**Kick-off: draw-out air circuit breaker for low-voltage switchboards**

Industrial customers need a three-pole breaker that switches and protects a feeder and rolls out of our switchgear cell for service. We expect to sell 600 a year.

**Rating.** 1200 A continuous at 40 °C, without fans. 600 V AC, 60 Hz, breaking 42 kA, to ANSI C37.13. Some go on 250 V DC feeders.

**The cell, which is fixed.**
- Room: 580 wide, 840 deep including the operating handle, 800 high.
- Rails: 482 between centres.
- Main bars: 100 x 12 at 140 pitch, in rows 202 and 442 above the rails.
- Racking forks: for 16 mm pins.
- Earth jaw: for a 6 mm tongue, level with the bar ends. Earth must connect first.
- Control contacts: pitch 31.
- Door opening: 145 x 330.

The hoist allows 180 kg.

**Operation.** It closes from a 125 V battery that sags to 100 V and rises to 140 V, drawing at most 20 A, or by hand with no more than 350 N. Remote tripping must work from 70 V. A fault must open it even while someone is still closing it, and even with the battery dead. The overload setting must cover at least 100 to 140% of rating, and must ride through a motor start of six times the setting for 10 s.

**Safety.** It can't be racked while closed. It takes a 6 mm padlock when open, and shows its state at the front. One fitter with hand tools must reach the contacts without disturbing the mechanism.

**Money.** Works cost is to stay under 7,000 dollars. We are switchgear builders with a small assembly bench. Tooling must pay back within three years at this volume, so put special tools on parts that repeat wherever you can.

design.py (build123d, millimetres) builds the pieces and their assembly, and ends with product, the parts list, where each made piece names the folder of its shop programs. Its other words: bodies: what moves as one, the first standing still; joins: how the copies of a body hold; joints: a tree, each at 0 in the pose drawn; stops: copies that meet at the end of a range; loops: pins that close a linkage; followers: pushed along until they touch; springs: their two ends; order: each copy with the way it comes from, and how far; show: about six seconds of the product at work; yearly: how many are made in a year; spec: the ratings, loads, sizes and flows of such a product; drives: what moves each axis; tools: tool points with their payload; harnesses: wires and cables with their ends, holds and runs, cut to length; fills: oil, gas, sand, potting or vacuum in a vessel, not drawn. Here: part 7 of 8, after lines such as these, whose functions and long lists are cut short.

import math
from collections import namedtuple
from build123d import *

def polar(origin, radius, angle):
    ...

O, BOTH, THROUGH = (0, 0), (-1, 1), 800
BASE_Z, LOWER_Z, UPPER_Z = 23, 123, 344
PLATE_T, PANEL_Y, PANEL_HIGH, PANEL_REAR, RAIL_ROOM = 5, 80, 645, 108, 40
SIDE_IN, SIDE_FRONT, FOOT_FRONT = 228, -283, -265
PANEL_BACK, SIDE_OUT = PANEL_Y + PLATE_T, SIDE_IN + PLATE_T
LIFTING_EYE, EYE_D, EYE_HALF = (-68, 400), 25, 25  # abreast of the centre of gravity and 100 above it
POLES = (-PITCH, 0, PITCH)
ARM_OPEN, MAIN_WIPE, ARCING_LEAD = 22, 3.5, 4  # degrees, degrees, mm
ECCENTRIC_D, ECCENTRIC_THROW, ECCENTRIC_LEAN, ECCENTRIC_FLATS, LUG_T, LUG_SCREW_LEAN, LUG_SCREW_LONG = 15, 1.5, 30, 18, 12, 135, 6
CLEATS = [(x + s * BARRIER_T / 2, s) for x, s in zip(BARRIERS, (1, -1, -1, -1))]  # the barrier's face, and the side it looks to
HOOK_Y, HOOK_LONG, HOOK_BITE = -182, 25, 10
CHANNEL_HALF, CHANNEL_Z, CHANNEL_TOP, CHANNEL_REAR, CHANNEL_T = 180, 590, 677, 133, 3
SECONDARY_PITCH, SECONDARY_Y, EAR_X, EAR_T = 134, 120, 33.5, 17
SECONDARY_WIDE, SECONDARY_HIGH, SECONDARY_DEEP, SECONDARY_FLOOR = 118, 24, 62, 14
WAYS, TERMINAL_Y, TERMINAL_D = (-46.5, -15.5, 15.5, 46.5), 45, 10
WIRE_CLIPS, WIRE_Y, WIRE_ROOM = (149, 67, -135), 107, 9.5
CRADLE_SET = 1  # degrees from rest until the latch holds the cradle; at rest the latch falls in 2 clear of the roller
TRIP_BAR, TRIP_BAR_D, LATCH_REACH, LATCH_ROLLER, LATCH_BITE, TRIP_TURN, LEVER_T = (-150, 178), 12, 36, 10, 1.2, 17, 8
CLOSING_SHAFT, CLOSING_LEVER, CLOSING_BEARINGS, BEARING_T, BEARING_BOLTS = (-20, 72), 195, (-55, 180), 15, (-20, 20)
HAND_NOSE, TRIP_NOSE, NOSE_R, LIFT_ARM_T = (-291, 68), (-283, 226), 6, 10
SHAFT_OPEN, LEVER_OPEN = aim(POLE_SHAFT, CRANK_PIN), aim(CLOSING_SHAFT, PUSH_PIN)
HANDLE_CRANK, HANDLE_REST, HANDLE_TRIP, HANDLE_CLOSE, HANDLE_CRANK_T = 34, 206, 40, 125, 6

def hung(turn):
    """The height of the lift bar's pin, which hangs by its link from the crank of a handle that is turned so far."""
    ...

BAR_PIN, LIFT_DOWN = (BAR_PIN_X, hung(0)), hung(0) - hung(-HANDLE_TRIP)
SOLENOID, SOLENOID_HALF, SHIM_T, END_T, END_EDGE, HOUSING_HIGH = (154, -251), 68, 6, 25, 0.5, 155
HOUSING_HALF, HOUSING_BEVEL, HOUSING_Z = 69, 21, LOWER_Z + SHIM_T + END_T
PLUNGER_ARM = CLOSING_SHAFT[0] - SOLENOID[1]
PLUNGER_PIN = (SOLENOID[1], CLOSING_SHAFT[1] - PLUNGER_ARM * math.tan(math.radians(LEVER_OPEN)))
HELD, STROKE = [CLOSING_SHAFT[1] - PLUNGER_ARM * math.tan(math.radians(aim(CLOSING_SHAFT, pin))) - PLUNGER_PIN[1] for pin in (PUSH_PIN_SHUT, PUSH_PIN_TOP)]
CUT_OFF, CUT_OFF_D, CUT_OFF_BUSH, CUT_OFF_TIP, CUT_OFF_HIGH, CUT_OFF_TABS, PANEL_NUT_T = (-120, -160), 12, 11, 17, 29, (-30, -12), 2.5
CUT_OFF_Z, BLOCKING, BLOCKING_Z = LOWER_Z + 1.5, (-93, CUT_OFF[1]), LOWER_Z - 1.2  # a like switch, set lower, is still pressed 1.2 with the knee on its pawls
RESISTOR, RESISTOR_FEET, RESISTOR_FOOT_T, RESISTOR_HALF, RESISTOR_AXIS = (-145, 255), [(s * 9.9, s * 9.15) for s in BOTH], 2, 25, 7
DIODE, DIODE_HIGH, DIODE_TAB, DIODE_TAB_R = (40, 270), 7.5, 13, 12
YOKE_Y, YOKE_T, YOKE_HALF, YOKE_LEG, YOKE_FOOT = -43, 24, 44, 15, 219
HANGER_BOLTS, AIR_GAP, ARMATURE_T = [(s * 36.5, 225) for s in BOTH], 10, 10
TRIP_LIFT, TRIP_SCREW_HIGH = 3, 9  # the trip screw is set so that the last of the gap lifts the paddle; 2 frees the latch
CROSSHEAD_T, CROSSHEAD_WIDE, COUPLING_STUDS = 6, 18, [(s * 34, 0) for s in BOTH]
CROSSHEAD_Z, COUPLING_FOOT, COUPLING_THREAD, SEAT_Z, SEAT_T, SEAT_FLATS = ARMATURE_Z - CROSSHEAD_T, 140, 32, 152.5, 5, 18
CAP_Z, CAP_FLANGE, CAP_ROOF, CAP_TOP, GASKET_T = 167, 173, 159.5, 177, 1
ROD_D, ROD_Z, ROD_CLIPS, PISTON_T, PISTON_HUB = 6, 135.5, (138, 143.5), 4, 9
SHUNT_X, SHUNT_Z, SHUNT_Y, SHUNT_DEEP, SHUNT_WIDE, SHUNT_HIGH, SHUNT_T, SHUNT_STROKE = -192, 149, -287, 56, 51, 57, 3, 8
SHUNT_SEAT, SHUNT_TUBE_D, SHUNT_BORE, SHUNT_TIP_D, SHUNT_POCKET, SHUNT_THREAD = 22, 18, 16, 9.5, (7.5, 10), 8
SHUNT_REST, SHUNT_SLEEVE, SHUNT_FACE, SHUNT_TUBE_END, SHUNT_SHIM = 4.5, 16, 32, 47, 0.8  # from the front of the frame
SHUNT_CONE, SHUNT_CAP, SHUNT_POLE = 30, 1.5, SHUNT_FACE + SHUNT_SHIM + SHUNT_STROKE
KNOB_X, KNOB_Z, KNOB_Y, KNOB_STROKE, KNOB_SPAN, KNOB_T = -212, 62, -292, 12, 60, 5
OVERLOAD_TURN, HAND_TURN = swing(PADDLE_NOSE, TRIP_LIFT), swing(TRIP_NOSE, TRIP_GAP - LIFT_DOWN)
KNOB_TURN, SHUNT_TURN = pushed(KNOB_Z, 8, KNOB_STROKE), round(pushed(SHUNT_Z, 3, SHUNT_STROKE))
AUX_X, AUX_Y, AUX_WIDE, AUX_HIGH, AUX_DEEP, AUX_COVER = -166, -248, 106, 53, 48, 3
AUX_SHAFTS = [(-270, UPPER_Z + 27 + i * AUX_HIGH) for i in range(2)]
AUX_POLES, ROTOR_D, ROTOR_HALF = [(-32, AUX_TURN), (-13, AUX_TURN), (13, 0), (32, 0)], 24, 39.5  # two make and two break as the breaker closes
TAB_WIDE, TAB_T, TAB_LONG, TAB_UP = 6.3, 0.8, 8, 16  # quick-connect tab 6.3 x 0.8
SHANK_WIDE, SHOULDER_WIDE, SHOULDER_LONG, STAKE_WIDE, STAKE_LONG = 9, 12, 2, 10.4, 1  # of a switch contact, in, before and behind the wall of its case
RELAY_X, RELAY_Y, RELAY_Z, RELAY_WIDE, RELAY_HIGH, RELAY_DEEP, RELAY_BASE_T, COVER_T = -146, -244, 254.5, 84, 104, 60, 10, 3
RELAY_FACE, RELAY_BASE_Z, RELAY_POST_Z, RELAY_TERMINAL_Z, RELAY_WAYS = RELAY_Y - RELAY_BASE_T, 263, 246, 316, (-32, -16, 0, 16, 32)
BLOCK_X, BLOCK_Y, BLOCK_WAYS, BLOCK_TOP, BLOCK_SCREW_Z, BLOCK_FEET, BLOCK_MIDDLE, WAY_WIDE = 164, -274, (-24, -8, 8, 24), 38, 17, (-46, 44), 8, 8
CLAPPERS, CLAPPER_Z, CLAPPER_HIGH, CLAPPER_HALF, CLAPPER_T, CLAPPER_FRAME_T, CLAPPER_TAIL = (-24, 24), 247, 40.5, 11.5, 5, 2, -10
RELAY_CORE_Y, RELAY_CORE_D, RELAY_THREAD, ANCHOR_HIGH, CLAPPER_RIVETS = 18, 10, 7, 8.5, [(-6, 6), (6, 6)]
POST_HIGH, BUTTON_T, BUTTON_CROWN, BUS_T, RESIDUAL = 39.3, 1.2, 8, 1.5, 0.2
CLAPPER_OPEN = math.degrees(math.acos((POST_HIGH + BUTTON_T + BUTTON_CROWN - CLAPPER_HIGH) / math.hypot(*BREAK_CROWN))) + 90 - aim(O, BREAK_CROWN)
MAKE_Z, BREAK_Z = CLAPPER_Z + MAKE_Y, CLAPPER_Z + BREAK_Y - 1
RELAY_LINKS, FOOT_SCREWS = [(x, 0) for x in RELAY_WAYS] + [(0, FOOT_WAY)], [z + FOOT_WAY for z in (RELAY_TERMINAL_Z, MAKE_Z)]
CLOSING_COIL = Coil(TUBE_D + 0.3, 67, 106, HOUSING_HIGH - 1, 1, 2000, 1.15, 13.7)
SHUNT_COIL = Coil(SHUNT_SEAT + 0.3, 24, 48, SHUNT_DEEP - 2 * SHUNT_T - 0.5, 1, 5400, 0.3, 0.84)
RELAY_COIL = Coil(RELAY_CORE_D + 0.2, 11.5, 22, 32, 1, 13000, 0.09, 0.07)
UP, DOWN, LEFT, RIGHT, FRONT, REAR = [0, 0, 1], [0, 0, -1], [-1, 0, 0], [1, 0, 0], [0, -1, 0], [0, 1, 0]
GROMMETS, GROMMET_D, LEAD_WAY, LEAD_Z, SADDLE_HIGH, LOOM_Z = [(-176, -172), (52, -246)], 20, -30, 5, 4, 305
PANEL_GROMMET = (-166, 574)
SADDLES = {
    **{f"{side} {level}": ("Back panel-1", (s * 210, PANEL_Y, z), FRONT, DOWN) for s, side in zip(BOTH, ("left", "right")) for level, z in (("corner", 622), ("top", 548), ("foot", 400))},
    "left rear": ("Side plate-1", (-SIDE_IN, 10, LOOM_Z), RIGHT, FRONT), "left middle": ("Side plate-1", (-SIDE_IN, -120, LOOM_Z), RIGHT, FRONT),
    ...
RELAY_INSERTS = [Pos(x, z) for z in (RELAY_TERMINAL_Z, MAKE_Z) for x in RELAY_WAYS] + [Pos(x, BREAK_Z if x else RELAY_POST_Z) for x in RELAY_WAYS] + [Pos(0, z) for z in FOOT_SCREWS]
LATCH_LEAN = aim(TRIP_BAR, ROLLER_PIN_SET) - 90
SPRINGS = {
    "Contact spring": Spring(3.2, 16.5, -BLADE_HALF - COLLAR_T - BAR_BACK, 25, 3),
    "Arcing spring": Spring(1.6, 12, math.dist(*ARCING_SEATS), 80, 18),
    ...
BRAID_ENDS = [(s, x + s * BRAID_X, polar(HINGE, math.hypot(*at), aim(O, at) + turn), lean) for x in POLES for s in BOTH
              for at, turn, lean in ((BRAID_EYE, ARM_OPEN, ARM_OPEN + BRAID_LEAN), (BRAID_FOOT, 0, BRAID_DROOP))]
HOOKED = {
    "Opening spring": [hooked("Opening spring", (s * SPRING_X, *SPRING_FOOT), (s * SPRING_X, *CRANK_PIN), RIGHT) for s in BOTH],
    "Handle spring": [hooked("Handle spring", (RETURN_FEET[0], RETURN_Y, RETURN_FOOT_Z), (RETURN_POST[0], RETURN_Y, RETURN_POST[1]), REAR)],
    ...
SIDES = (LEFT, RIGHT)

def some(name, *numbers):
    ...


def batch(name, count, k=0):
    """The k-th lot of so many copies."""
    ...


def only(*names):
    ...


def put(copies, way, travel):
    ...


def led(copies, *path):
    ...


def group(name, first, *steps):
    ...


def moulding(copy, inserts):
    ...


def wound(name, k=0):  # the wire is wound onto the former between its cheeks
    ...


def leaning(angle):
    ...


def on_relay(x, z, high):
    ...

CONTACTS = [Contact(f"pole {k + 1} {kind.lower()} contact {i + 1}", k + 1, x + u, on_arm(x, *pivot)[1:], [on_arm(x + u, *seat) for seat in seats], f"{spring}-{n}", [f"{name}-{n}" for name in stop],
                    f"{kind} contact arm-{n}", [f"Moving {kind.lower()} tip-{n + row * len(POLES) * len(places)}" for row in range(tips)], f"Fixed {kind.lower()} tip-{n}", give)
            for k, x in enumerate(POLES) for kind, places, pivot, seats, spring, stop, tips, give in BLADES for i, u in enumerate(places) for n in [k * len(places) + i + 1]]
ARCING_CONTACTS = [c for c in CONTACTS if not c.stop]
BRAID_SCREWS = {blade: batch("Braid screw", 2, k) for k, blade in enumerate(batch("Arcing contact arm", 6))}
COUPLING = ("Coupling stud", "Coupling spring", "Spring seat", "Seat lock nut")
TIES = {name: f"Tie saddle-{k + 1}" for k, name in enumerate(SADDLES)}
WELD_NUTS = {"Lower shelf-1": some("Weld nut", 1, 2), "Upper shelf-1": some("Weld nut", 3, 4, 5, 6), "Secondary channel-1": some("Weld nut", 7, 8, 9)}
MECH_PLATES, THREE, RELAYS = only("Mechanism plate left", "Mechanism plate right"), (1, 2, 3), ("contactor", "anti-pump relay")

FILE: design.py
springs = [
    *[{"copy": c.spring, "from": [c.body + " plunger" * (c in ARCING_CONTACTS), c.seats[0]], "to": [f"pole {c.pole} carrier", c.seats[1]]} for c in CONTACTS],
    *[{"copy": f"{name}-{k + 1}", "from": ["frame", list(place.position)], "to": [body, list((place * Pos(0, 0, SPRINGS[name].fitted)).position)]}
      for name, pulled in zip(HOOKED, (["pole shaft"] * 2, ["handle"], ["centring arm"], ["holding pawl", "trip bar"], RELAYS)) for k, (place, body) in enumerate(zip(HOOKED[name], pulled))],
    *[{"copy": f"Calibration spring-{k}", "from": [f"dashpot {k}", [x, YOKE_Y, ROD_CLIPS[1] + 0.7]], "to": ["frame", [x, YOKE_Y, CAP_ROOF]]} for k, x in zip(THREE, POLES)],
    *[{"copy": copy, "from": [f"overcurrent {k}", [x + u, YOKE_Y, SEAT_Z]], "to": [f"dashpot {k}", [x + u, YOKE_Y, CROSSHEAD_Z]]}
      for k, x in zip(THREE, POLES) for copy, (u, _) in zip(batch("Coupling spring", 2, k - 1), COUPLING_STUDS)],
    {"copy": "Shunt trip spring-1", "from": ["shunt trip", [SHUNT_X, SHUNT_Y + SHUNT_FACE + SHUNT_SHIM, SHUNT_Z]], "to": ["frame", [SHUNT_X, SHUNT_Y + SHUNT_POLE + SHUNT_POCKET[1], SHUNT_Z]]},
    {"copy": "Knob spring-1", "from": ["trip knob", [KNOB_X, KNOB_Y + KNOB_STROKE + KNOB_T + 0.7, KNOB_Z]], "to": ["frame", [KNOB_X, KNOB_Y + KNOB_STROKE + KNOB_SPAN - KNOB_T, KNOB_Z]]},
]


def saddle_steps(*parts):
    return [put(TIES[name], off, 450) for name, (on, _, off, _) in SADDLES.items() if on in parts]


def frame_steps():
    return [
        {"put": ["Base pan-1"]}, put("Buffer weld nut-1", DOWN, 30), put(batch("Foot plate", 2) + only("Knob bracket"), UP, 30), put("Knob guard-1", FRONT, 80),
        group("lower shelf", "Lower shelf-1", put(WELD_NUTS["Lower shelf-1"], DOWN, 30), put("Shelf rib-1", UP, 20)), put("@lower shelf", UP, 60),
        *[step for part in batch("Side plate", 2) for step in (put(part, UP, 30), *saddle_steps(part))], put("Back panel-1", REAR, 80), *saddle_steps("Back panel-1"),
        group("channel", "Secondary channel-1", led(WELD_NUTS["Secondary channel-1"], [0, 0, -10], [0, 30, 0]), *saddle_steps("Secondary channel-1")), put("Stiffener-1", REAR, 80), put("@channel", REAR, 80),
        *[put(batch("Shelf spacer", 2, i), way, 30) for i, way in enumerate(SIDES)], put("Panel grommet-1", FRONT, 20),
        *[step for i, way in enumerate(SIDES) for step in (put(batch("Roller", 2, i), way, 30), put(batch("Roller pin", 2, i), way, 50),
                                                          *[led(batch(name, 2, i), [-50 * way[0], 0, 0], [0, -400, 0]) for name in ("Roller lock washer", "Roller nut")])],
        *[step for i, way in enumerate(SIDES) for step in (put(f"Racking pin-{i + 1}", way, 40), *[led(f"Racking {name}-{i + 1}", [-40 * way[0], 0, 0], [0, -400, 0]) for name in ("lock washer", "nut")])],
        put("Earth bar-1", FRONT, 640), *[put(batch(f"Earth {name}", 2), way, far) for name, way, far in (("toothed washer", DOWN, 30), ("bolt", DOWN, 70), ("lock washer", UP, 45), ("nut", UP, 45))],
        put("Plunger buffer-1", UP, 130), put("Buffer lock nut-1", DOWN, 30),
        put("Interlock stud-1", RIGHT, 10), put(some("Interlock stud", 2, 3), LEFT, 20), led("Interlock crank-1", [40, 0, 0], [0, 0, -10], [0, -220, 0]),
        put("Knob spring-1", RIGHT, 30), put("Knob rod-1", FRONT, 180), put("Knob rod clip-1", RIGHT, 20),
        moulding("Trip knob-1", only("Knob insert")), put("@Trip knob-1", FRONT, 50), led("Interlock pin-1", [40, 0, 0], [0, -200, 0]),
        group("interlock slide", "Interlock slide-1", put("Interlock pin-2", RIGHT, 10)), put("@interlock slide", LEFT, 40), put(batch("Interlock clip", 3), UP, 11),
    ]


def pole_steps(k):
    return [
        *[step for n in (k, k + 3) for step in (moulding(f"Pole base-{n}", batch("Pole base insert", 4, n - 1)), put(f"@Pole base-{n}", REAR, 150),
                                                *[put(batch(name, 4, n - 1), FRONT, 100) for name in ("Pole base lock washer", "Pole base bolt")])],
        moulding(f"Hinge support-{k}", batch("Support insert", 4, k - 1)), put(f"@Hinge support-{k}", FRONT, 100), *[put(batch(name, 2, k - 1), REAR, 70) for name in ("Support lock washer", "Support bolt")],
        group(f"upper stud {k}", f"Upper stud-{k}", put(f"Stud block-{k}", UP, 20), put(f"Contact block-{k}", DOWN, 20), put(batch("Fixed main tip", 4, k - 1), FRONT, 20)),
        group(f"dashpot rod {k}", f"Dashpot rod-{k}", put(f"Dashpot clip-{2 * k}", LEFT, 15), *[put(f"{name}-{k}", DOWN, 35) for name in ("Valve disc", "Dashpot piston")],
              put(f"Dashpot clip-{2 * k - 1}", LEFT, 20)),
        group(f"trip screw {k}", f"Trip screw-{k}", put(f"Trip screw nut-{k}", DOWN, 20)),
        group(f"dashpot cap {k}", f"Dashpot cap-{k}", put(f"Adjuster nut-{k}", UP, 30)),
        group(f"dashpot {k}", f"Dashpot hanger-{k}", put(f"@dashpot cap {k}", DOWN, 45), put(f"Calibration spring-{k}", DOWN, 30), put(f"@dashpot rod {k}", DOWN, 90),
              put(f"Crosshead-{k}", UP, 50), put(f"Crosshead pin-{k}", FRONT, 30), put(f"Trip armature-{k}", UP, 50), *[put(batch(name, 2, k - 1), DOWN, 75) for name in COUPLING],
              put(f"@trip screw {k}", UP, 40), put(f"Dashpot gasket-{k}", DOWN, 60), put(f"Dashpot cup-{k}", DOWN, 60)),
        group(f"lower stud {k}", f"Lower stud-{k}", put([f"Stud block-{k + 3}", f"Drop bar-{k}"], UP, 20), put(f"Trip yoke-{k}", UP, 150), *[put(f"Yoke {name}-{k}", UP, 130) for name in ("lock washer", "bolt")]),
        put(f"@upper stud {k}", FRONT, 250), put(f"@lower stud {k}", FRONT, 500), put(some("Stud washer", k, k + 3), REAR, 100), put(some("Stud bolt", k, k + 3), REAR, 220),
        led(f"@dashpot {k}", [0, 0.5, -2], [SIDE_OUT + 60 - POLES[k - 1], 0, 0]), *[put(batch(name, 2, k - 1), FRONT, 300) for name in ("Hanger lock washer", "Hanger bolt")],
        *[step for n in (2 * k - 1, 2 * k) for step in (group(f"horn {n}", f"Arcing horn-{n}", put(f"Fixed arcing tip-{n}", FRONT, 10)), put(f"@horn {n}", FRONT, 30), put(f"Horn screw-{n}", FRONT, 30))],
    ]


def mechanism_steps():
    pin_way = leaning(SHAFT_OPEN + 90)
    return [
        group("left bearing", "Bearing block-1", put("Closing shaft bush-1", RIGHT, 25)), group("right bearing", "Bearing block-2", put("Closing shaft bush-2", LEFT, 25)),
        group("closing shaft", "Closing shaft-1", put(batch("Closing arm", 2), RIGHT, 220), put("Lift arm-1", LEFT, 60), put("Striker-1", LEFT, 40), put("Solenoid arm-1", RIGHT, 60),
              put("@left bearing", LEFT, 30), put("@right bearing", RIGHT, 30)),
        led("@closing shaft", [0, 0, 1], [0, -120, 0], [-60, 0, 0], [0, -230, 0]), put(batch("Bearing block lock washer", 4), DOWN, 30), put(batch("Bearing block bolt", 4), DOWN, 40),
        put("Solenoid plunger-1", UP, 320), put("Plunger pin-1", LEFT, 70), put(batch("Plunger pin clip", 2), FRONT, 100),
        group("latch roller", "Latch roller-1", put("Latch roller bearing-1", RIGHT, 15)),
        group("cradle", "Cradle hub-1", put("Cradle arm-1", LEFT, 60), put("Cradle tail-1", RIGHT, 30), put("Latch roller stud-1", RIGHT, 20), put("@latch roller", RIGHT, 20), put("Latch roller clip-1", FRONT, 20)),
        group("holding pawl", "Pivot hub-1", put("Holding pawl-1", LEFT, 40), put("Holding pawl-2", RIGHT, 40), put("Short spring post-3", RIGHT, 20)),
        group("trip bar", "Trip bar-1", put("Overcurrent paddle-2", RIGHT, 170), put("Hand trip arm-1", RIGHT, 160), put("Trip spring post-1", LEFT, 20), put(some("Trip bar pin", 2, 4), DOWN, 30)),
        group("toggle", "Pole shaft-1", put("Centre crank-1", RIGHT, 170), put("Signal stud-1", RIGHT, 20), put("Push link-1", DOWN, 30),
              *[put(f"Toggle link-{n + 1}", SIDES[n % 2], 12) for n in range(4)], put("@cradle", FRONT, 150), put(only("Knee pin", "Cradle pin"), LEFT, 45), put("Link pin-7", RIGHT, 30),
              put(batch("Knee pin clip", 2) + ["Cradle pin clip-1", "Link pin clip-7"], FRONT, 16), put("Flag link-1", RIGHT, 12), put("Signal stud clip-1", DOWN, 15),
              *[put(copy, way, 12) for copy, way in zip(batch("Insulating link", 2, 1), SIDES)], put("Link pin-2", RIGHT, 30), put("Link pin clip-2", FRONT, 14),
              put("Pole crank-3", RIGHT, 140), put("Pole crank pin-3", pin_way, 50)),
        group("left plate", MECH_PLATES[0], put(only("Pole shaft bush", "Trip bar bush") + ["Trip spring post-2"], LEFT, 35), put("Trip bar bearing-1", LEFT, 15)),
        group("right plate", MECH_PLATES[1], put(["Pole shaft bush-2", "Trip bar bush-2", "Trip spring post-3"], RIGHT, 35), put("Trip bar bearing-2", RIGHT, 15)),
        group("handle shaft", "Handle shaft-1", put("Handle crank-1", REAR, 20), put("Handle crank pin-1", REAR, 20)),
        group("front plate", "Front plate-1", put(batch("Lift guide", 2) + only("Handle stop"), REAR, 20), put(only("Handle bush", "Centring stop") + batch("Long spring post", 2), FRONT, 20), put("@handle shaft", REAR, 140),
              put("Handle link-1", REAR, 20), put("Lift bar-1", UP, 300), put(["Handle crank pin-2", "Hand trip pin-1"], REAR, 20),
              put("Centring arm-1", FRONT, 120), put("Return arm-1", FRONT, 120), put("Return arm pin-1", LEFT, 35),
              put(some("Short spring post", 4, 5), FRONT, 30), put("Handle spring-1", LEFT, 30), put("Centring spring-1", RIGHT, 30)),
        group("buffer beam", "Buffer beam-1", put(only("Opening damper", "Opening damper rod"), UP, 70), put("Damper lock nut-1", UP, 25), put("Opening buffer-1", UP, 20)),
        group("mechanism", "@left plate", put("@trip bar", RIGHT, 200), put("@toggle", RIGHT, 240), put("@holding pawl", DOWN, 100),
              put("Trip latch-1", RIGHT, 130), put("Trip bar pin-7", leaning(LATCH_LEAN), 100), put("@right plate", RIGHT, 140),
              led("@buffer beam", [0, 0, -1], [0, 40, 0]), put(batch("Pivot pin", 2), LEFT, 120), put(batch("Pivot pin clip", 4), UP, 20),
              *[put(copies, way, 40) for n, way in enumerate(SIDES, 1) for copies in (some("Beam lock washer", n, n + 2), [f"Spring anchor-{n}", f"Beam bolt-{n}"])],
              put("Latch spring-1", DOWN, 8), put("Latch spring-2", FRONT, 20), put("@front plate", FRONT, 40), put(batch("Front plate lock washer", 4), REAR, 20), put(batch("Front plate bolt", 4), REAR, 20),
              *[step for i, way in enumerate(SIDES) for step in (put(f"Spring rocker-{i + 1}", way, 110), put(f"Short spring post-{i + 1}", way, 20), put(f"Pole crank-{i + 1}", way, 30))],
              put(batch("Rocker pin", 2) + batch("Pole crank pin", 2), pin_way, 50), put(batch("Opening spring", 2), REAR, 30),
              put("Signal stud-2", LEFT, 20), put("Switch link-1", LEFT, 20), put("Signal stud clip-2", DOWN, 15),
              put("Overcurrent paddle-3", RIGHT, 20), put("Overcurrent paddle-1", LEFT, 60), put("Shunt trip paddle-1", LEFT, 40), put("Knob paddle-1", LEFT, 20),
              put(some("Trip bar pin", 1, 3), DOWN, 30), put(some("Trip bar pin", 5, 6), FRONT, 30)),
        put("@mechanism", UP, 350), *[led(batch("Mechanism bolt", 2, i), [0, 0, 25], [40 * s, 0, 0], [0, 0, 250]) for i, s in enumerate(BOTH)],
        *[led(batch(name, 4), [0, 0, -25], [0, -160, 0]) for name in ("Mechanism lock washer", "Mechanism nut")], led("Link pin-8", [35, 0, 0], [0, -130, 0]), put("Link pin clip-8", FRONT, 130),
        led("Lift pin-1", [-35, 0, 0], [0, -80, 0]), put("Lift pin lock washer-1", FRONT, 30), put("Lift pin bolt-1", FRONT, 30),
        group("escutcheon", "Escutcheon-1", put(["Escutcheon bush-1"] + batch("Badge screw", 2), FRONT, 30)), put("@escutcheon", FRONT, 120),
        group("door trim", "Door trim-1", put(batch("Trim post", 4), REAR, 10)), put("@door trim", FRONT, 120),
        *[led(batch(name, 2, i), [0, 30, 0], [40 * s, 0, 0], [0, 0, 250]) for i, s in enumerate(BOTH) for name in ("Escutcheon lock washer", "Escutcheon bolt")],
    ]


def contact_steps(k):
    mine = [c for c in CONTACTS if c.pole == k]
    along, square = leaning(ARM_OPEN + 90), leaning(ARM_OPEN + 180)
    rise, out = [0, 0, 50], ([0, -45, 0], [0, 0, 350])
    links = [*[led(copy, [20 * s, 0, 0], [0, -14, 0], [0, 0, 18], [0, -8, 14], [0, -28, 18], out[1]) for copy, s in zip(batch("Insulating link", 2, k - 1), BOTH)],
             led(f"Link pin-{k}", [30, 0, 0], rise, *out), led(f"Link pin clip-{k}", [0, -14, 0], rise, *out)]
    return [
        *[group(c.body, c.blade, put(c.tips, leaning(ARM_OPEN), 10)) for c in mine],
        group(f"carrier {k}", f"Contact carrier-{k}", put(f"Spring bar-{k}", square, 20), put(f"Carrier lug-{k}", square, 20),
              put(f"Wipe eccentric-{k}", RIGHT, 20), put(f"Eccentric set screw-{k}", leaning(ARM_OPEN + LUG_SCREW_LEAN), 15)),
        group(f"moving contact {k}", f"Hinge block-{k}", put(batch("Fixed main tip", 4, k + 2), UP, 30), *[put(f"@{c.body}", along, 40) for c in mine if c not in ARCING_CONTACTS],
              *[put(batch(name, 4, k - 1), square, 60) for name in ("Wipe stud", "Contact spring")], put(f"@carrier {k}", square, 90),
              *[put(batch(name, 4, k - 1), square, 40) for name in ("Wipe nut", "Wipe lock nut")],
              put(f"Hinge pin-{k}", LEFT, 140), *[put(f"Hinge washer-{2 * k - 1 + i}", way, 25) for i, way in enumerate(SIDES)],
              put(batch("Hinge pin clip", 2, k - 1), DOWN, 20), *[put(batch(name, 2, k - 1), along, 120) for name in ("Arcing spring", "Spring plunger")],
              *[put(f"@{c.body}", leaning(ARM_OPEN), 90) for c in mine if c in ARCING_CONTACTS], put([f"Inner arcing spacer-{k}", *batch("Outer arcing spacer", 2, k - 1)], along, 80),
              put(f"Arcing pivot pin-{k}", LEFT, 140), put(batch("Arcing pivot clip", 2, k - 1), square, 20),
              *[put(batch("Braid screw", 2, 2 * k - 2 + i), way, 40) for i, way in enumerate(SIDES)]),
        led(f"@moving contact {k}", rise, [0, -20, 20], [0, -25, 0], out[1]), *[led(washer, [0, -8, 0], [-23, 0, 0], [0, -52, 3 - dip], [0, -25, 2 + dip], [0, -40, 0], out[1]) for washer, dip in zip(batch("Conical washer", 2, k - 1), (0, 5))],
        led(batch("Drop bar bolt", 2, k - 1), [0, -133, 0], out[1]),
        *links * (k != 2),  # those of the middle pole come with the mechanism
        led(f"Link pin-{k + 3}", [30, 0, 0], *out), led(f"Link pin clip-{k + 3}", *out),
    ]


def relay_steps():
    return [
        moulding("Relay base-1", batch("Relay insert", len(RELAY_INSERTS))),
        *[group(f"contact post {n}", f"Contact post-{n}", put(f"Contact button-{n}", FRONT, 10)) for n in range(1, 9)],
        *[group(f"relay bridge {k + 1}", f"Relay bridge-{k + 1}", put(batch("Contact button", 2, k + 4), REAR, 10)) for k in range(4)],
        *[step for k, name in enumerate(RELAYS) for step in (
            wound("Relay", k),
            group(f"{name} armature", f"Bridge carrier-{k + 1}", put(f"@relay bridge {2 * k + 1}", REAR, 15), put(f"@relay bridge {2 * k + 2}", FRONT, 15), put(batch("Bridge rivet", 4, k), FRONT, 15),
                  put(f"Relay armature-{k + 1}", REAR, 15), put(batch("Armature rivet", 2, k), FRONT, 20), put(f"Armature pin-{k + 1}", RIGHT, 25)),
            group(name, f"Relay frame-{k + 1}", *[put(f"{piece}-{k + 1}", FRONT, 50) for piece in ("Relay core", "Residual shim")], put(f"@Relay coil {k + 1}", FRONT, 50), put(f"@{name} armature", FRONT, 20),
                  put(batch("Relay pin", 2, k), SIDES[k], 35), put(f"Relay spring-{k + 1}", DOWN, 10)))],
        group("relay", "@Relay base-1", put(batch("Relay link", 6), FRONT, 10), put(batch("Relay terminal screw", 8) + only("Relay post"), FRONT, 20),
              *[put(f"@contact post {n}", FRONT, 70) for n in range(1, 9)], *[put(f"@{name}", FRONT, 70) for name in RELAYS], put(batch("Relay core screw", 2), REAR, 30)),
    ]


def control_steps():
    return [
        *[step for name, n, rise in (("Cut-off switch", 1, 17), ("Blocking switch", 3, 19)) for step in (
            {"group": name.lower(), "steps": [{"put": only(name, f"{name} plunger")}, put(f"Panel nut-{n}", DOWN, 25)]},
            led(f"@{name.lower()}", [0, 0, rise], [0, -200, 0]), led(f"Panel nut-{n + 1}", [0, 0, -25], [0, -200, 0]))],
        led("Economy resistor-1", [10, 0, 0], [0, -200, 0]), led(batch("Resistor screw", 2), [25, 0, 0], [0, -200, 0]), *[led(copy, [-far, 0, 0], [0, -360, 0]) for copy, far in (("Freewheel diode-1", 2), ("Diode screw-1", 27))],
        group("solenoid core", "Solenoid core-1", put("Pole shim-1", DOWN, 20)), group("solenoid top", "Solenoid top plate-1", put("@solenoid core", UP, 90)),
        wound("Closing"), group("solenoid", "Solenoid end plate-1", put("Solenoid tube-1", UP, 40), put("@Closing coil 1", UP, 170), put("Solenoid housing-1", UP, 170), put("@solenoid top", UP, 90)),
        put("Solenoid packer-1", UP, 230), put("@solenoid", UP, 230), *[led(batch("Solenoid washer", 2, i), [0, 0, -30], [10 * s, 0, 0], [0, -160, 0]) for i, s in enumerate(BOTH)],
        *[led(batch("Solenoid bolt", 2, i), [0, 0, -75], [9 * s, 0, 0], [0, -160, 0]) for i, s in enumerate(BOTH)], put(batch("Solenoid spacer", 4), UP, 20),
        wound("Shunt trip"), group("shunt trip plunger", "Shunt trip plunger-1", put("Shunt trip rod-1", REAR, 20), put("Residual washer-1", REAR, 110)),
        group("shunt trip tube", "Shunt trip tube-1", put("Shunt trip sleeve-1", REAR, 55), put("Stroke screw-1", FRONT, 15),
              put("@shunt trip plunger", REAR, 60), put("Shunt trip spring-1", REAR, 110), put("Shunt trip core-1", REAR, 100)),
        group("shunt trip", "Shunt trip frame-1", put("@Shunt trip coil 1", DOWN, 60), put("@shunt trip tube", FRONT, 165), put("Shunt trip circlip-1", REAR, 85)),
        put("@shunt trip", FRONT, 180), put(batch("Shunt trip lock washer", 2), UP, 20), put(batch("Shunt trip screw", 2), UP, 20),
        put(batch("Relay strap", 2), FRONT, 140), put(batch("Relay strap screw", 4), LEFT, 30), *relay_steps(), put("@relay", FRONT, 90), put(batch("Relay base screw", 3), FRONT, 80),
        group("upper shelf", "Upper shelf-1", put("Flag bracket-1", UP, 20), put(WELD_NUTS["Upper shelf-1"], DOWN, 30), *saddle_steps("Upper shelf-1"), put(batch("Grommet", 2), UP, 20),
              put("Nameplate-1", FRONT, 10), put(batch("Nameplate screw", 2), FRONT, 15)),
        put("@upper shelf", UP, 340), *[put(batch(name, 2, i), way, 30) for i, way in enumerate(SIDES) for name in ("Shelf lock washer", "Shelf bolt")],
        put(batch("Solenoid washer", 4, 1), UP, 20), put(batch("Solenoid bolt", 4, 1), UP, 70), *[put(f"Core lock {name}-1", UP, 25) for name in ("washer", "screw")],
        group("flag", "Flag arm-1", put("Flag-1", FRONT, 10)), led("@flag", [0, 0, 31], [0, 55, 0], [0, 0, 120]), put(some("Signal pin", 1, 2), LEFT, 15),
        group("lower shaft", "Lower switch shaft-1", put("Switch crank-1", RIGHT, 10)),
        *[step for n, level, spindle in ((1, "lower", "@lower shaft"), (2, "upper", "Upper switch shaft-1")) for step in (
            moulding(f"Switch rotor-{n}", batch("Switch bridge", 4, n - 1)), moulding(f"Auxiliary switch case-{n}", [f"Switch case insert-{n}"]),
            group(f"{level} switch", f"@Auxiliary switch case-{n}", put(batch("Switch contact", 8, n - 1), FRONT, 70), put(f"@Switch rotor-{n}", FRONT, 60),
                  put(spindle, RIGHT, 120), put(f"Coupling crank-{n}", LEFT, 15), put(f"Switch shaft clip-{n}", FRONT, 20), put(f"Rotor pin-{n}", FRONT, 45),
                  put(f"Auxiliary switch cover-{n}", FRONT, 20), put(f"Switch cover screw-{n}", FRONT, 20)), put(f"@{level} switch", UP, 60))],
        *[put(batch(f"Switch case {name}", 2), UP, 130) for name in ("washer", "lock washer", "screw")], put("Coupling link-1", LEFT, 15), put(some("Signal pin", 3, 4, 5), LEFT, 15), put(batch("Signal pin clip", 5), UP, 15),
        moulding("Terminal block-1", batch("Terminal link", len(BLOCK_WAYS))),
        group("terminal block", "@Terminal block-1", put(batch("Terminal screw", 4), FRONT, 20), put(batch("Terminal screw", 4, 1), UP, 20)),
        put("@terminal block", UP, 30), *[put(batch(f"Terminal block {name}", 2), UP, 50) for name in ("lock washer", "screw")],
        *[step for k, way in enumerate((UP, UP, DOWN, DOWN)) for back in [[-v for v in way]] for step in (
            moulding(f"Secondary block-{k + 1}", batch("Secondary terminal", 4, k) + batch("Secondary block insert", 2, k)),
            group(f"secondary block {k + 1}", f"@Secondary block-{k + 1}", put(batch("Secondary contact", 4, k), way, 30),
                  put(batch("Secondary terminal screw", 4, k), back, 20)), put(f"@secondary block {k + 1}", REAR, 50), led(batch("Secondary block screw", 2, k), [0, 0, 36 * back[2]], [0, 100, 0]))],
        put(batch("Wire clip", 3), UP, 20), put(batch("Wire clip screw", 3), UP, 20),
        group("relay cover", "Relay cover-1", led("Blow-out magnet-1", [0, 0, -5], [0, 60, 0])), put("@relay cover", FRONT, 80), put("Relay cover screw-1", FRONT, 20),
    ]


def cluster_steps(k):
    return [
        group(f"cluster {k + 1}", f"Cluster spool-{k + 1}", put(batch("Cluster contact", 7, 2 * k), UP, 20), put(batch("Cluster contact", 7, 2 * k + 1), DOWN, 20),
              put(f"Cluster leaf-{2 * k + 1}", UP, 10), put(f"Cluster leaf-{2 * k + 2}", DOWN, 10), put(f"Cluster cage-{k + 1}", FRONT, 95), put(batch("Cluster pin", 2, k), RIGHT, 100),
              *[put(pin, way, 30) for pin, way in zip(batch("Spool pin", 2, k), SIDES)]),
        put(f"@cluster {k + 1}", REAR, 75),
    ]


def chute_steps(k):
    return [
        group(f"runner {k + 1}", f"Arc runner-{k + 1}", put(batch("Runner stud", 2, k), FRONT, 10)),
        group(f"chute {k + 1}", f"Chute wall left-{k + 1}", put(batch("Splitter plate", 7, k) + [f"Muffler plate-{k + 1}"], RIGHT, 30), put(f"@runner {k + 1}", RIGHT, 30), put(f"Chute wall right-{k + 1}", RIGHT, 30),
              put(batch("Chute rivet", 4, k), RIGHT, 50), put(f"Chute base-{k + 1}", FRONT, 200), *[put(batch(f"Runner {name}", 2, k), FRONT, 25) for name in ("washer", "lock washer", "nut")]),
        put(f"@chute {k + 1}", UP, 130), *[put(f"Chute {name}-{k + 1}", REAR, 30) for name in ("washer", "lock washer", "bolt")],
    ]


def finishing_steps():
    return [
        group("handle", "Handle-1", put("Padlock tab-1", UP, 20), put("Padlock tab pin-1", RIGHT, 40)), put("@handle", FRONT, 40), put("Handle pin-1", RIGHT, 50),
        *[step for k in range(6) for step in cluster_steps(k) + chute_steps(k)],
        *[group(f"barrier {i + 1}", f"Barrier-{i + 1}", put([f"Front cleat-{i + 1}", f"Barrier cleat-{i + 1}"], [s, 0, 0], 10), put(batch("Barrier rivet", 2, i) + batch("Barrier rivet", 2, i + 4), [-s, 0, 0], 15))
          for i, (_, s) in enumerate(CLEATS)],
        group("barriers", "Cross strip-1", *[put(f"@barrier {i + 1}", REAR, 20) for i in range(4)], put("Cross strip-2", REAR, 20), put(batch("Strip rivet", 8), FRONT, 15), put(batch("Strip rivet", 8, 1), REAR, 15)),
        led("@barriers", [0, HOOK_BITE, 0], [0, 0, 16], [0, -HOOK_BITE, 0], [0, 0, 340]), put(batch("Barrier clip", 3), UP, 170), put(batch("Barrier clip screw", 3), FRONT, 15),
    ]


def ring(screw, d, at, out, row):
    return {"on": screw, "by": f"ring M{d}", "at": at, "out": out, "row": row}


def tied(name, wires):
    _, at, off, along = SADDLES[name]
    return {"tie": TIES[name], "at": [a + n * (SADDLE_HIGH + TIE_T + 0.6 * WIRE_D * math.sqrt(wires)) for a, n in zip(at, off)], "along": along}


def bundles(wires, *ways):
    return [(name, wires) for name in SADDLES if name.startswith(ways)]


def clipped(k):
    return {"by": f"Wire clip-{k}", "at": [WIRE_CLIPS[k - 1], WIRE_Y, WIRE_Z], "along": RIGHT}


def laced(*via):
    return {"via": list(via), "cover": "white ties"}


def over_corner(hand):
    return [hand * (SIDE_IN - 10), PANEL_BACK + 7, PANEL_HIGH + 11], [hand * (SIDE_IN - 14), PANEL_Y - 10, PANEL_HIGH + 2]


def round_eye(hand):
    return [[hand * (SIDE_OUT + 9), LIFTING_EYE[0] - s * EYE_HALF, UPPER_Z + 9] for s in BOTH]


def switch_tab(level, x, s):
    return [AUX_X + x, AUX_Y + STAKE_LONG + 1, AUX_SHAFTS[level][1] - s * (TAB_UP + TAB_T / 2)]


def wire(net, start, end, colour="brown", size="AWG14"):
    return [net, *[name if "." in name else f"{name}.1" for name in (start, end)], f"{size} {colour}" + " 600 V" * (size == "AWG14"), 0.2]


WIRE_D, TIE_T, WIRE_Z = 3.5, 1.2, CHANNEL_TOP + WIRE_ROOM / 2
WAY_X = [x - u for x in (0, -SECONDARY_PITCH) for u in WAYS]
WAY_ENDS = [ring(f"Secondary terminal screw-{k + 9}", 5, [x, SECONDARY_Y + TERMINAL_Y, CHANNEL_TOP - CHANNEL_T - EAR_T + SECONDARY_HIGH + 1.5], FRONT, UP) for k, x in enumerate(WAY_X)]
SIGNAL_X, SIGNAL_Z = [x + u for x in (SECONDARY_PITCH, 0) for u in WAYS], PANEL_GROMMET[1]
SIGNAL_ENDS = [ring(f"Secondary terminal screw-{k + 1}", 5, [x, SECONDARY_Y + TERMINAL_Y, CHANNEL_Z + CHANNEL_T + EAR_T - SECONDARY_HIGH - 1.5], FRONT, DOWN) for k, x in enumerate(SIGNAL_X)]
LEAD_OUT = [*polar(O, 1, LEAD_WAY), 0]

# Supply: 125 V DC from the switchboard's battery, fused in the cell (tripping 6 A; closing 4 A time-lag, which bears a stroke but clears a coil that stays on), through the upper secondary blocks.
# Ways: 1 plus, 2 close command, 3 closing coil supervision, 4 minus of relays and trip coil, 5 minus of the closing coil, 6 trip command, 7 and 8 "open" lamp.
# Closing coil, 13.7 A for 0.2 s: way 1, terminal block 1, relay 1 to 2 (contactor X), terminal block 3, black leads, way 5. The diode across it takes its energy as X opens.
# Contactor X, 0.07 A: way 2, terminal block 2, blocking switch, relay 6, break contact of Y, coil, relay 3, terminal block 4, way 4. That switch stays open while the breaker is closed.
# Anti-pump relay Y, 0.07 A: terminal block 2, cut-off switch, relay 4, coil, relay 3. The closing shaft's striker works that switch at the top of every stroke, latched or trip-free.
# While the command lasts Y holds itself in at 0.03 A and 1.8 W: terminal block 2, economy resistor, relay 5, its make contact, relay 4.
# Shunt trip, 0.84 A for 0.05 s: way 6, first and second way of the lower auxiliary switch in series, coil, relay 3.
# The upper auxiliary switch gives two make and two break contacts to the switchboard, through the lower secondary blocks.
# A braid from each arcing contact to its hinge block carries the current of the arc for some milliseconds.
# The frame is earthed by its bar. The overcurrent trips are worked by the main current and need no supply.
harnesses = [
    {"name": "Closing supply", "after": "Wire clip screw-3",
     "ends": {**{f"way{k + 1}": WAY_ENDS[k] for k in range(5)},
              **{f"block{k + 1}": ring(f"Terminal screw-{k + 1}", 4, [BLOCK_X + x, BLOCK_Y - 1, UPPER_Z + BLOCK_SCREW_Z], [0, -0.8, 0.6], FRONT) for k, x in enumerate(BLOCK_WAYS)},
              "coil": {"on": "Closing coil-1", "by": "lead", "at": [*polar(SOLENOID, CLOSING_COIL.outside / 2, LEAD_WAY), HOUSING_Z + LEAD_Z], "out": LEAD_OUT, "row": UP, "pitch": WIRE_D},
              **{name: {"on": "Freewheel diode-1", "by": "flag 6.3", "at": [SIDE_IN - DIODE_HIGH - DIODE_TAB + TAB_LONG - 1, DIODE[0] + s * DIODE_TAB_R, DIODE[1]], "out": LEFT, "exit": UP, "row": REAR}
                 for name, s in zip(("cathode", "anode"), BOTH)}},
     "holds": {"fan": {"at": [-25, WIRE_Y - 4, WIRE_Z], "along": RIGHT}, "inner clip": clipped(2), "outer clip": clipped(1), "diode fan": {"at": [210, 69, 380], "along": DOWN},
               **{name: tied(name, n) for name, n in bundles(5, "right", "shelf") + bundles(2, "coil")}},
     "runs": [["way5", 92, "fan"], ["way4", 59, "fan"], ["fan", 93, "inner clip", 83, "outer clip"],
              *[[f"way{k + 1}", long, [WAY_X[k] + 10, WIRE_Y + 5, WIRE_Z + 2], "inner clip"] for k, long in enumerate((58, 88, 118))],
              laced("outer clip", 155, [190, WIRE_Y, 672], [200, WIRE_Y, 648], *over_corner(1), "right corner", 75, "right top", 149, "right foot", 110, "shelf rear", 140, *round_eye(1), "shelf middle", 106, "shelf front"),
              *[["shelf front", long, [221, -276, 347 + 4 * k], [187, -290, 347 + 4 * k], [BLOCK_X + BLOCK_WAYS[k] + 14, -299, 358 + 3 * k], f"block{k + 1}"] for k, long in enumerate((146, 130))],
              *[["shelf front", long, [226, -278, 339 + 4 * k], [BLOCK_X + BLOCK_WAYS[k] + 20, -299, 361], f"block{k + 1}"] for k, long in enumerate((116, 102), 2)],
              laced("right foot", 21, "diode fan", 118, [240, 66, 358], [252, 50, 330], "coil rear", 126, "coil middle", 126, "coil front", 205, [244, -270, 280], [249, -280, 200], [243, -298, 166], "coil"),
              ["diode fan", 122, [203, 52, 342], "cathode"], ["diode fan", 110, [203, 66, 342], "anode"]],
     "wires": [wire("PLUS", "way1", "block1"), wire("CLOSE", "way2", "block2"), wire("COIL", "way3", "cathode"), wire("COIL", "cathode", "block3"), wire("MINUS", "way4", "block4"),
               wire("COIL", "block3", "coil.1", "black"), wire("COIL MINUS", "coil.2", "anode", "black"), wire("COIL MINUS", "anode", "way5", "black")]},
    {"name": "Control", "after": "Wire clip screw-3",

     "ends": {**{f"way{k + 1}": WAY_ENDS[k] for k in range(5, 8)},
              **{f"block{k + 1}": ring(f"Terminal screw-{k + 5}", 4, [BLOCK_X + x, BLOCK_Y + BLOCK_MIDDLE, UPPER_Z + BLOCK_TOP + 1], REAR, UP) for k, x in enumerate(BLOCK_WAYS)},
              **{f"relay{k + 1}": ring(f"Relay terminal screw-{k + 1}", 4, on_relay(x, RELAY_TERMINAL_Z, BUS_T), [-0.6, 0, 0.8], FRONT) for k, x in enumerate(RELAY_WAYS)},
              **{f"tab{2 * k + i + 1}": {"on": f"Switch contact-{2 * k + i + 1}", "by": "spade 6.3", "at": switch_tab(0, x, s), "out": REAR, "row": RIGHT}
                 for k, (x, _) in enumerate(AUX_POLES[:3]) for i, s in enumerate(BOTH)},
              **{f"flag{2 * k + i + 1}": {"on": f"Switch contact-{2 * k + i + 9}", "by": "flag 6.3", "at": switch_tab(1, x, s), "out": REAR, "exit": [0, 0, s] if k else [-0.5, 0, -0.9], "row": RIGHT}
                 for k, (x, _) in enumerate(AUX_POLES) for i, s in enumerate(BOTH)},
              **{f"signal{k + 1}": end for k, end in enumerate(SIGNAL_ENDS)},
              "relay6": ring("Relay terminal screw-8", 4, on_relay(0, FOOT_SCREWS[1], BUS_T), DOWN, FRONT),
              **{f"{name}{k + 1}": {"on": switch, "by": "spade 6.3", "at": [x, y + tab, z + CUT_OFF_HIGH + 1], "out": UP, "row": RIGHT}
                 for name, switch, (x, y), z in (("limit", "Cut-off switch-1", CUT_OFF, CUT_OFF_Z), ("blocking", "Blocking switch-1", BLOCKING, BLOCKING_Z)) for k, tab in enumerate(CUT_OFF_TABS)},
              **{f"resistor{k + 1}": {"on": "Economy resistor-1", "by": "solder", "at": [RESISTOR_AXIS - SIDE_IN, RESISTOR[0], RESISTOR[1] + way[2] * RESISTOR_HALF], "out": way} for k, way in enumerate((UP, DOWN))},
              "trip coil": {"on": "Shunt trip coil-1", "by": "lead", "at": [SHUNT_X + SHUNT_COIL.outside / 2, SHUNT_Y + 44, SHUNT_Z], "out": RIGHT, "row": REAR, "pitch": WIRE_D},
              "pigtail": {"by": "splice", "at": [-242, -300, 284], "along": [0.8, 0, 0.6]}},
     "holds": {"fan": {"at": [-196, WIRE_Y, WIRE_Z - 4], "along": LEFT}, "relay fan": {"at": [-204, -292, 318], "along": [-0.7, -0.1, -0.7]},
               "riser": {"at": [*GROMMETS[0], UPPER_Z - 18], "along": UP}, "switch fan": {"at": [*GROMMETS[0], UPPER_Z + 12], "along": UP},
               **{name: tied(name, n) for name, n in bundles(3, "left") + bundles(11, "left top", "left foot") + bundles(4, "block", "under", "left front") + bundles(8, "signal") + bundles(4, "trip")
                  + [("channel left", 8), ("channel middle", 6), ("channel right", 4), ("channel end", 2)]},
               "low fan": {"at": [-196, -192, 203], "along": [1, -0.3, 0]}, "flag fan": {"at": [-208, -235, 386], "along": [-0.3, 0, -1]}, "panel": {"by": "Panel grommet-1", "at": [PANEL_GROMMET[0], (PANEL_Y + PANEL_BACK) / 2, SIGNAL_Z], "along": REAR}},
     "runs": [["way6", 119, [WIRE_CLIPS[2] + 8, WIRE_Y, WIRE_Z], [WIRE_CLIPS[2] - 8, WIRE_Y, WIRE_Z], "fan"], ["way7", 75, "fan"], ["way8", 53, "fan"],
              laced("fan", 90, *over_corner(-1), "left corner", 75, "left top", 149, "left foot", 142, [-203, 68, 340], "left rear", 131, "left middle", 88, "riser", 30, "switch fan"),
              *[["switch fan", long, f"tab{k + 1}"] for k, long in enumerate((80, 70, 75, 66, 80, 70))],
              laced("riser", 110, "trip", 47, "low fan"), ["low fan", 100, [-160, -218, 172], "trip coil"], ["low fan", 130, [-140, -225, 165], "relay6"],
              ["low fan", 100, "limit1"], ["low fan", 105, "limit2"], ["low fan", 130, "blocking1"], ["low fan", 130, "blocking2"], ["riser", 75, "resistor1"], ["low fan", 66, "resistor2"],
              laced("riser", 125, "left front"), ["left front", 62, [-216, -292, 292], "relay fan", 53, "pigtail"],
              *[["relay fan", long, [RELAY_X + x - 20, -272, 330 - 2 * k], f"relay{k + 1}"] for k, (x, long) in enumerate(zip(RELAY_WAYS, (49, 60, 70, 85, 100)))],
              laced("relay fan", 124, "under left", 78, "under right", 132, [30, -256, 326], [*GROMMETS[1], UPPER_Z - 2], [70, -242, 362], "block"),
              *[["block", 66 + 16 * k, f"block{k + 1}"] for k in range(4)],
              *[[f"flag{k + 1}", long, "flag fan"] for k, long in enumerate((59, 28, 66, 65, 85, 90, 105, 110))],
              laced("flag fan", 76, [-210, -234, 360], [-222, -224, 354], "signal front", 77, "signal middle", 145, *round_eye(-1)[::-1], "signal rear", 95, "left foot"),
              laced("left top", 95, [-195, 50, SIGNAL_Z + 5], "panel", 95, [-145, 108, SIGNAL_Z], "channel left", 84, "channel middle", 73, "channel right", 63, "channel end"),
              *[[f"channel {('right', 'end', 'left', 'middle')[k // 2]}", long, [SIGNAL_X[k] - 8, 118, SIGNAL_Z], f"signal{k + 1}"] for k, long in enumerate((75, 100, 75, 100, 90, 120, 75, 100))]],
     "wires": [wire("PLUS", "block1", "relay1"), wire("COIL", "relay2", "block3"), wire("MINUS", "block4", "relay3"),
               wire("CLOSE", "block2", "blocking1"), wire("CLOSE", "blocking1", "limit1"), wire("CLOSE", "limit1", "resistor2"),
               wire("X FEED", "blocking2", "relay6"), wire("Y COIL", "limit2", "relay4"), wire("HOLD", "resistor1", "relay5"),
               wire("TRIP", "way6", "tab1"), wire("TRIP LINK", "tab2", "tab3"), wire("TRIP COIL", "tab4", "trip coil.1"), wire("MINUS", "trip coil.2", "pigtail"), wire("MINUS", "pigtail", "relay3"),
               wire("LAMP", "way7", "tab5"), wire("OPEN", "tab6", "way8"), *[wire(f"SIGNAL {k}", f"flag{k}", f"signal{k}") for k in range(1, 9)]]},
    {"name": "Relay", "after": "Relay core screw-2",
     "ends": {**{name: {"on": f"Contact post-{n}", "by": "solder", "at": on_relay(x, z + 3 * way[2], 12), "out": way}
                 for name, n, x, z, way in (("hold", 5, 16, MAKE_Z, DOWN), ("break in", 7, 32, BREAK_Z, UP), ("break out", 8, 16, BREAK_Z, UP))},
              **{name: {"on": f"Relay coil-{k + 1}", "by": "lead", "at": on_relay(x, CLAPPER_Z + RELAY_CORE_Y + RELAY_COIL.outside / 2, 24), "out": UP, "row": FRONT, "pitch": 2}
                 for k, (name, x) in enumerate(zip("XY", CLAPPERS))},
              "minus": ring("Relay terminal screw-6", 4, on_relay(0, MAKE_Z, BUS_T), DOWN, FRONT), "feed": ring("Relay terminal screw-7", 4, on_relay(0, FOOT_SCREWS[0], BUS_T), [-0.9, 0, 0.4], FRONT)},
     "holds": {"top": {"at": on_relay(3, 270, 20), "along": DOWN}, "foot": {"at": on_relay(7, 230, 16), "along": DOWN}},
     "runs": [*[[end, long, on_relay(x, 283, high), "top"] for end, long, x, high in (("hold", 28, 9, 14), ("X", 38, -12, 24), ("Y", 33, 14, 24))],
              ["minus", 37, on_relay(-3, 264, 10), "top"], ["top", 42, on_relay(7.5, RELAY_POST_Z, 18), "foot", 33, on_relay(20, 224, 14), "break in"], ["foot", 20, "break out"], ["foot", 55, on_relay(-20, 223, 18), "feed"]],
     "wires": [wire(net, start, end, "black", "AWG22") for net, start, end in (
         ("X FEED", "feed", "break in"), ("X COIL", "break out", "X.1"), ("MINUS", "X.2", "minus"), ("Y COIL", "hold", "Y.1"), ("MINUS", "Y.2", "minus"))]},
    *[{"name": f"Braid {k + 1}", "after": f"@moving contact {k // 2 + 1}",
       "ends": {end: ring(screw, 6, [x, *at], leaning(lean), [s, 0, 0]) for end, screw, (s, x, at, lean) in zip(("arm", "block"), screws, BRAID_ENDS[2 * k:])},
       "runs": [["arm", 205, "block"]], "wires": [[f"POLE {k // 2 + 1}", "arm.1", "block.1", "35 mm2 flex black", 40]]} for k, screws in enumerate(BRAID_SCREWS.values())],
]


def pose(seconds, solenoid, handle=0, **more):
    held = {"pole shaft": 0} if more.pop("tripped", False) else {"cradle": CRADLE_SET if solenoid else 0}
    return {"move": {"handle": handle, "solenoid": solenoid, **held, **{name.replace("_", " "): value for name, value in more.items()}}, "seconds": seconds}


def by_hand(turn, seconds):
    """The lift bar has raised the closing shaft, and the plunger with it."""
    lift, reach = hung(turn) - BAR_PIN[1], math.dist(CLOSING_SHAFT, HAND_NOSE)
    before, after = [math.asin((HAND_NOSE[1] + up - CLOSING_SHAFT[1]) / reach) for up in (0, lift)]
    stroke = CLOSING_SHAFT[1] - PLUNGER_ARM * math.tan(math.radians(LEVER_OPEN) + before - after) - PLUNGER_PIN[1]
    return pose(seconds, min(stroke + 0.5, STROKE), turn) | {"steady": True}


def overload(lift, turn):
    return {"trip_bar": turn, **{f"dashpot_{k}": lift for k in THREE}}


# Once the latch has passed the edge of the roller, the roller throws it wide.
show = [
    # Closed by hand, opened by an overcurrent
    *[by_hand(HANDLE_CLOSE * i / 10, 0.15) for i in range(1, 11)], pose(0.5, STROKE), pose(0.1, HELD),
    pose(0.3, HELD, **overload(AIR_GAP - TRIP_LIFT, 0)), pose(0.15, HELD, **overload(AIR_GAP, OVERLOAD_TURN)), pose(0.05, HELD, **overload(AIR_GAP, TRIP_TURN)),
    pose(0.3, HELD, tripped=True, **overload(AIR_GAP, TRIP_TURN)), pose(0.4, 0, tripped=True, **overload(0, TRIP_TURN)), pose(0.1, 0, trip_bar=0),
    # Closed by the solenoid, opened by the shunt trip
    pose(0.2, 0, contactor=CLAPPER_OPEN), pose(0.6, STROKE), pose(0.1, STROKE, contactor=0, **{RELAYS[1]: CLAPPER_OPEN}), pose(0.1, HELD),
    pose(0.3, HELD, shunt_trip=SHUNT_STROKE, **{RELAYS[1]: 0}), pose(0.3, HELD, tripped=True), pose(0.4, 0, tripped=True), pose(0.2, 0, shunt_trip=0),
    # Closed again, opened by the handle
    pose(0.1, 0, contactor=CLAPPER_OPEN), pose(0.4, STROKE), pose(0.1, HELD, contactor=0), pose(0.3, HELD, -HANDLE_TRIP, trip_bar=HAND_TURN + 2), pose(0.05, HELD, -HANDLE_TRIP, trip_bar=TRIP_TURN),
    *[pose(0.3, at, -HANDLE_TRIP, tripped=True, trip_bar=TRIP_TURN) for at in (HELD, 0)], pose(0.4, 0, trip_bar=0),
    # Freed for racking
    pose(0.4, 0, trip_knob=KNOB_STROKE, trip_bar=KNOB_TURN), pose(0.3, 0, trip_knob=0, trip_bar=0),
]
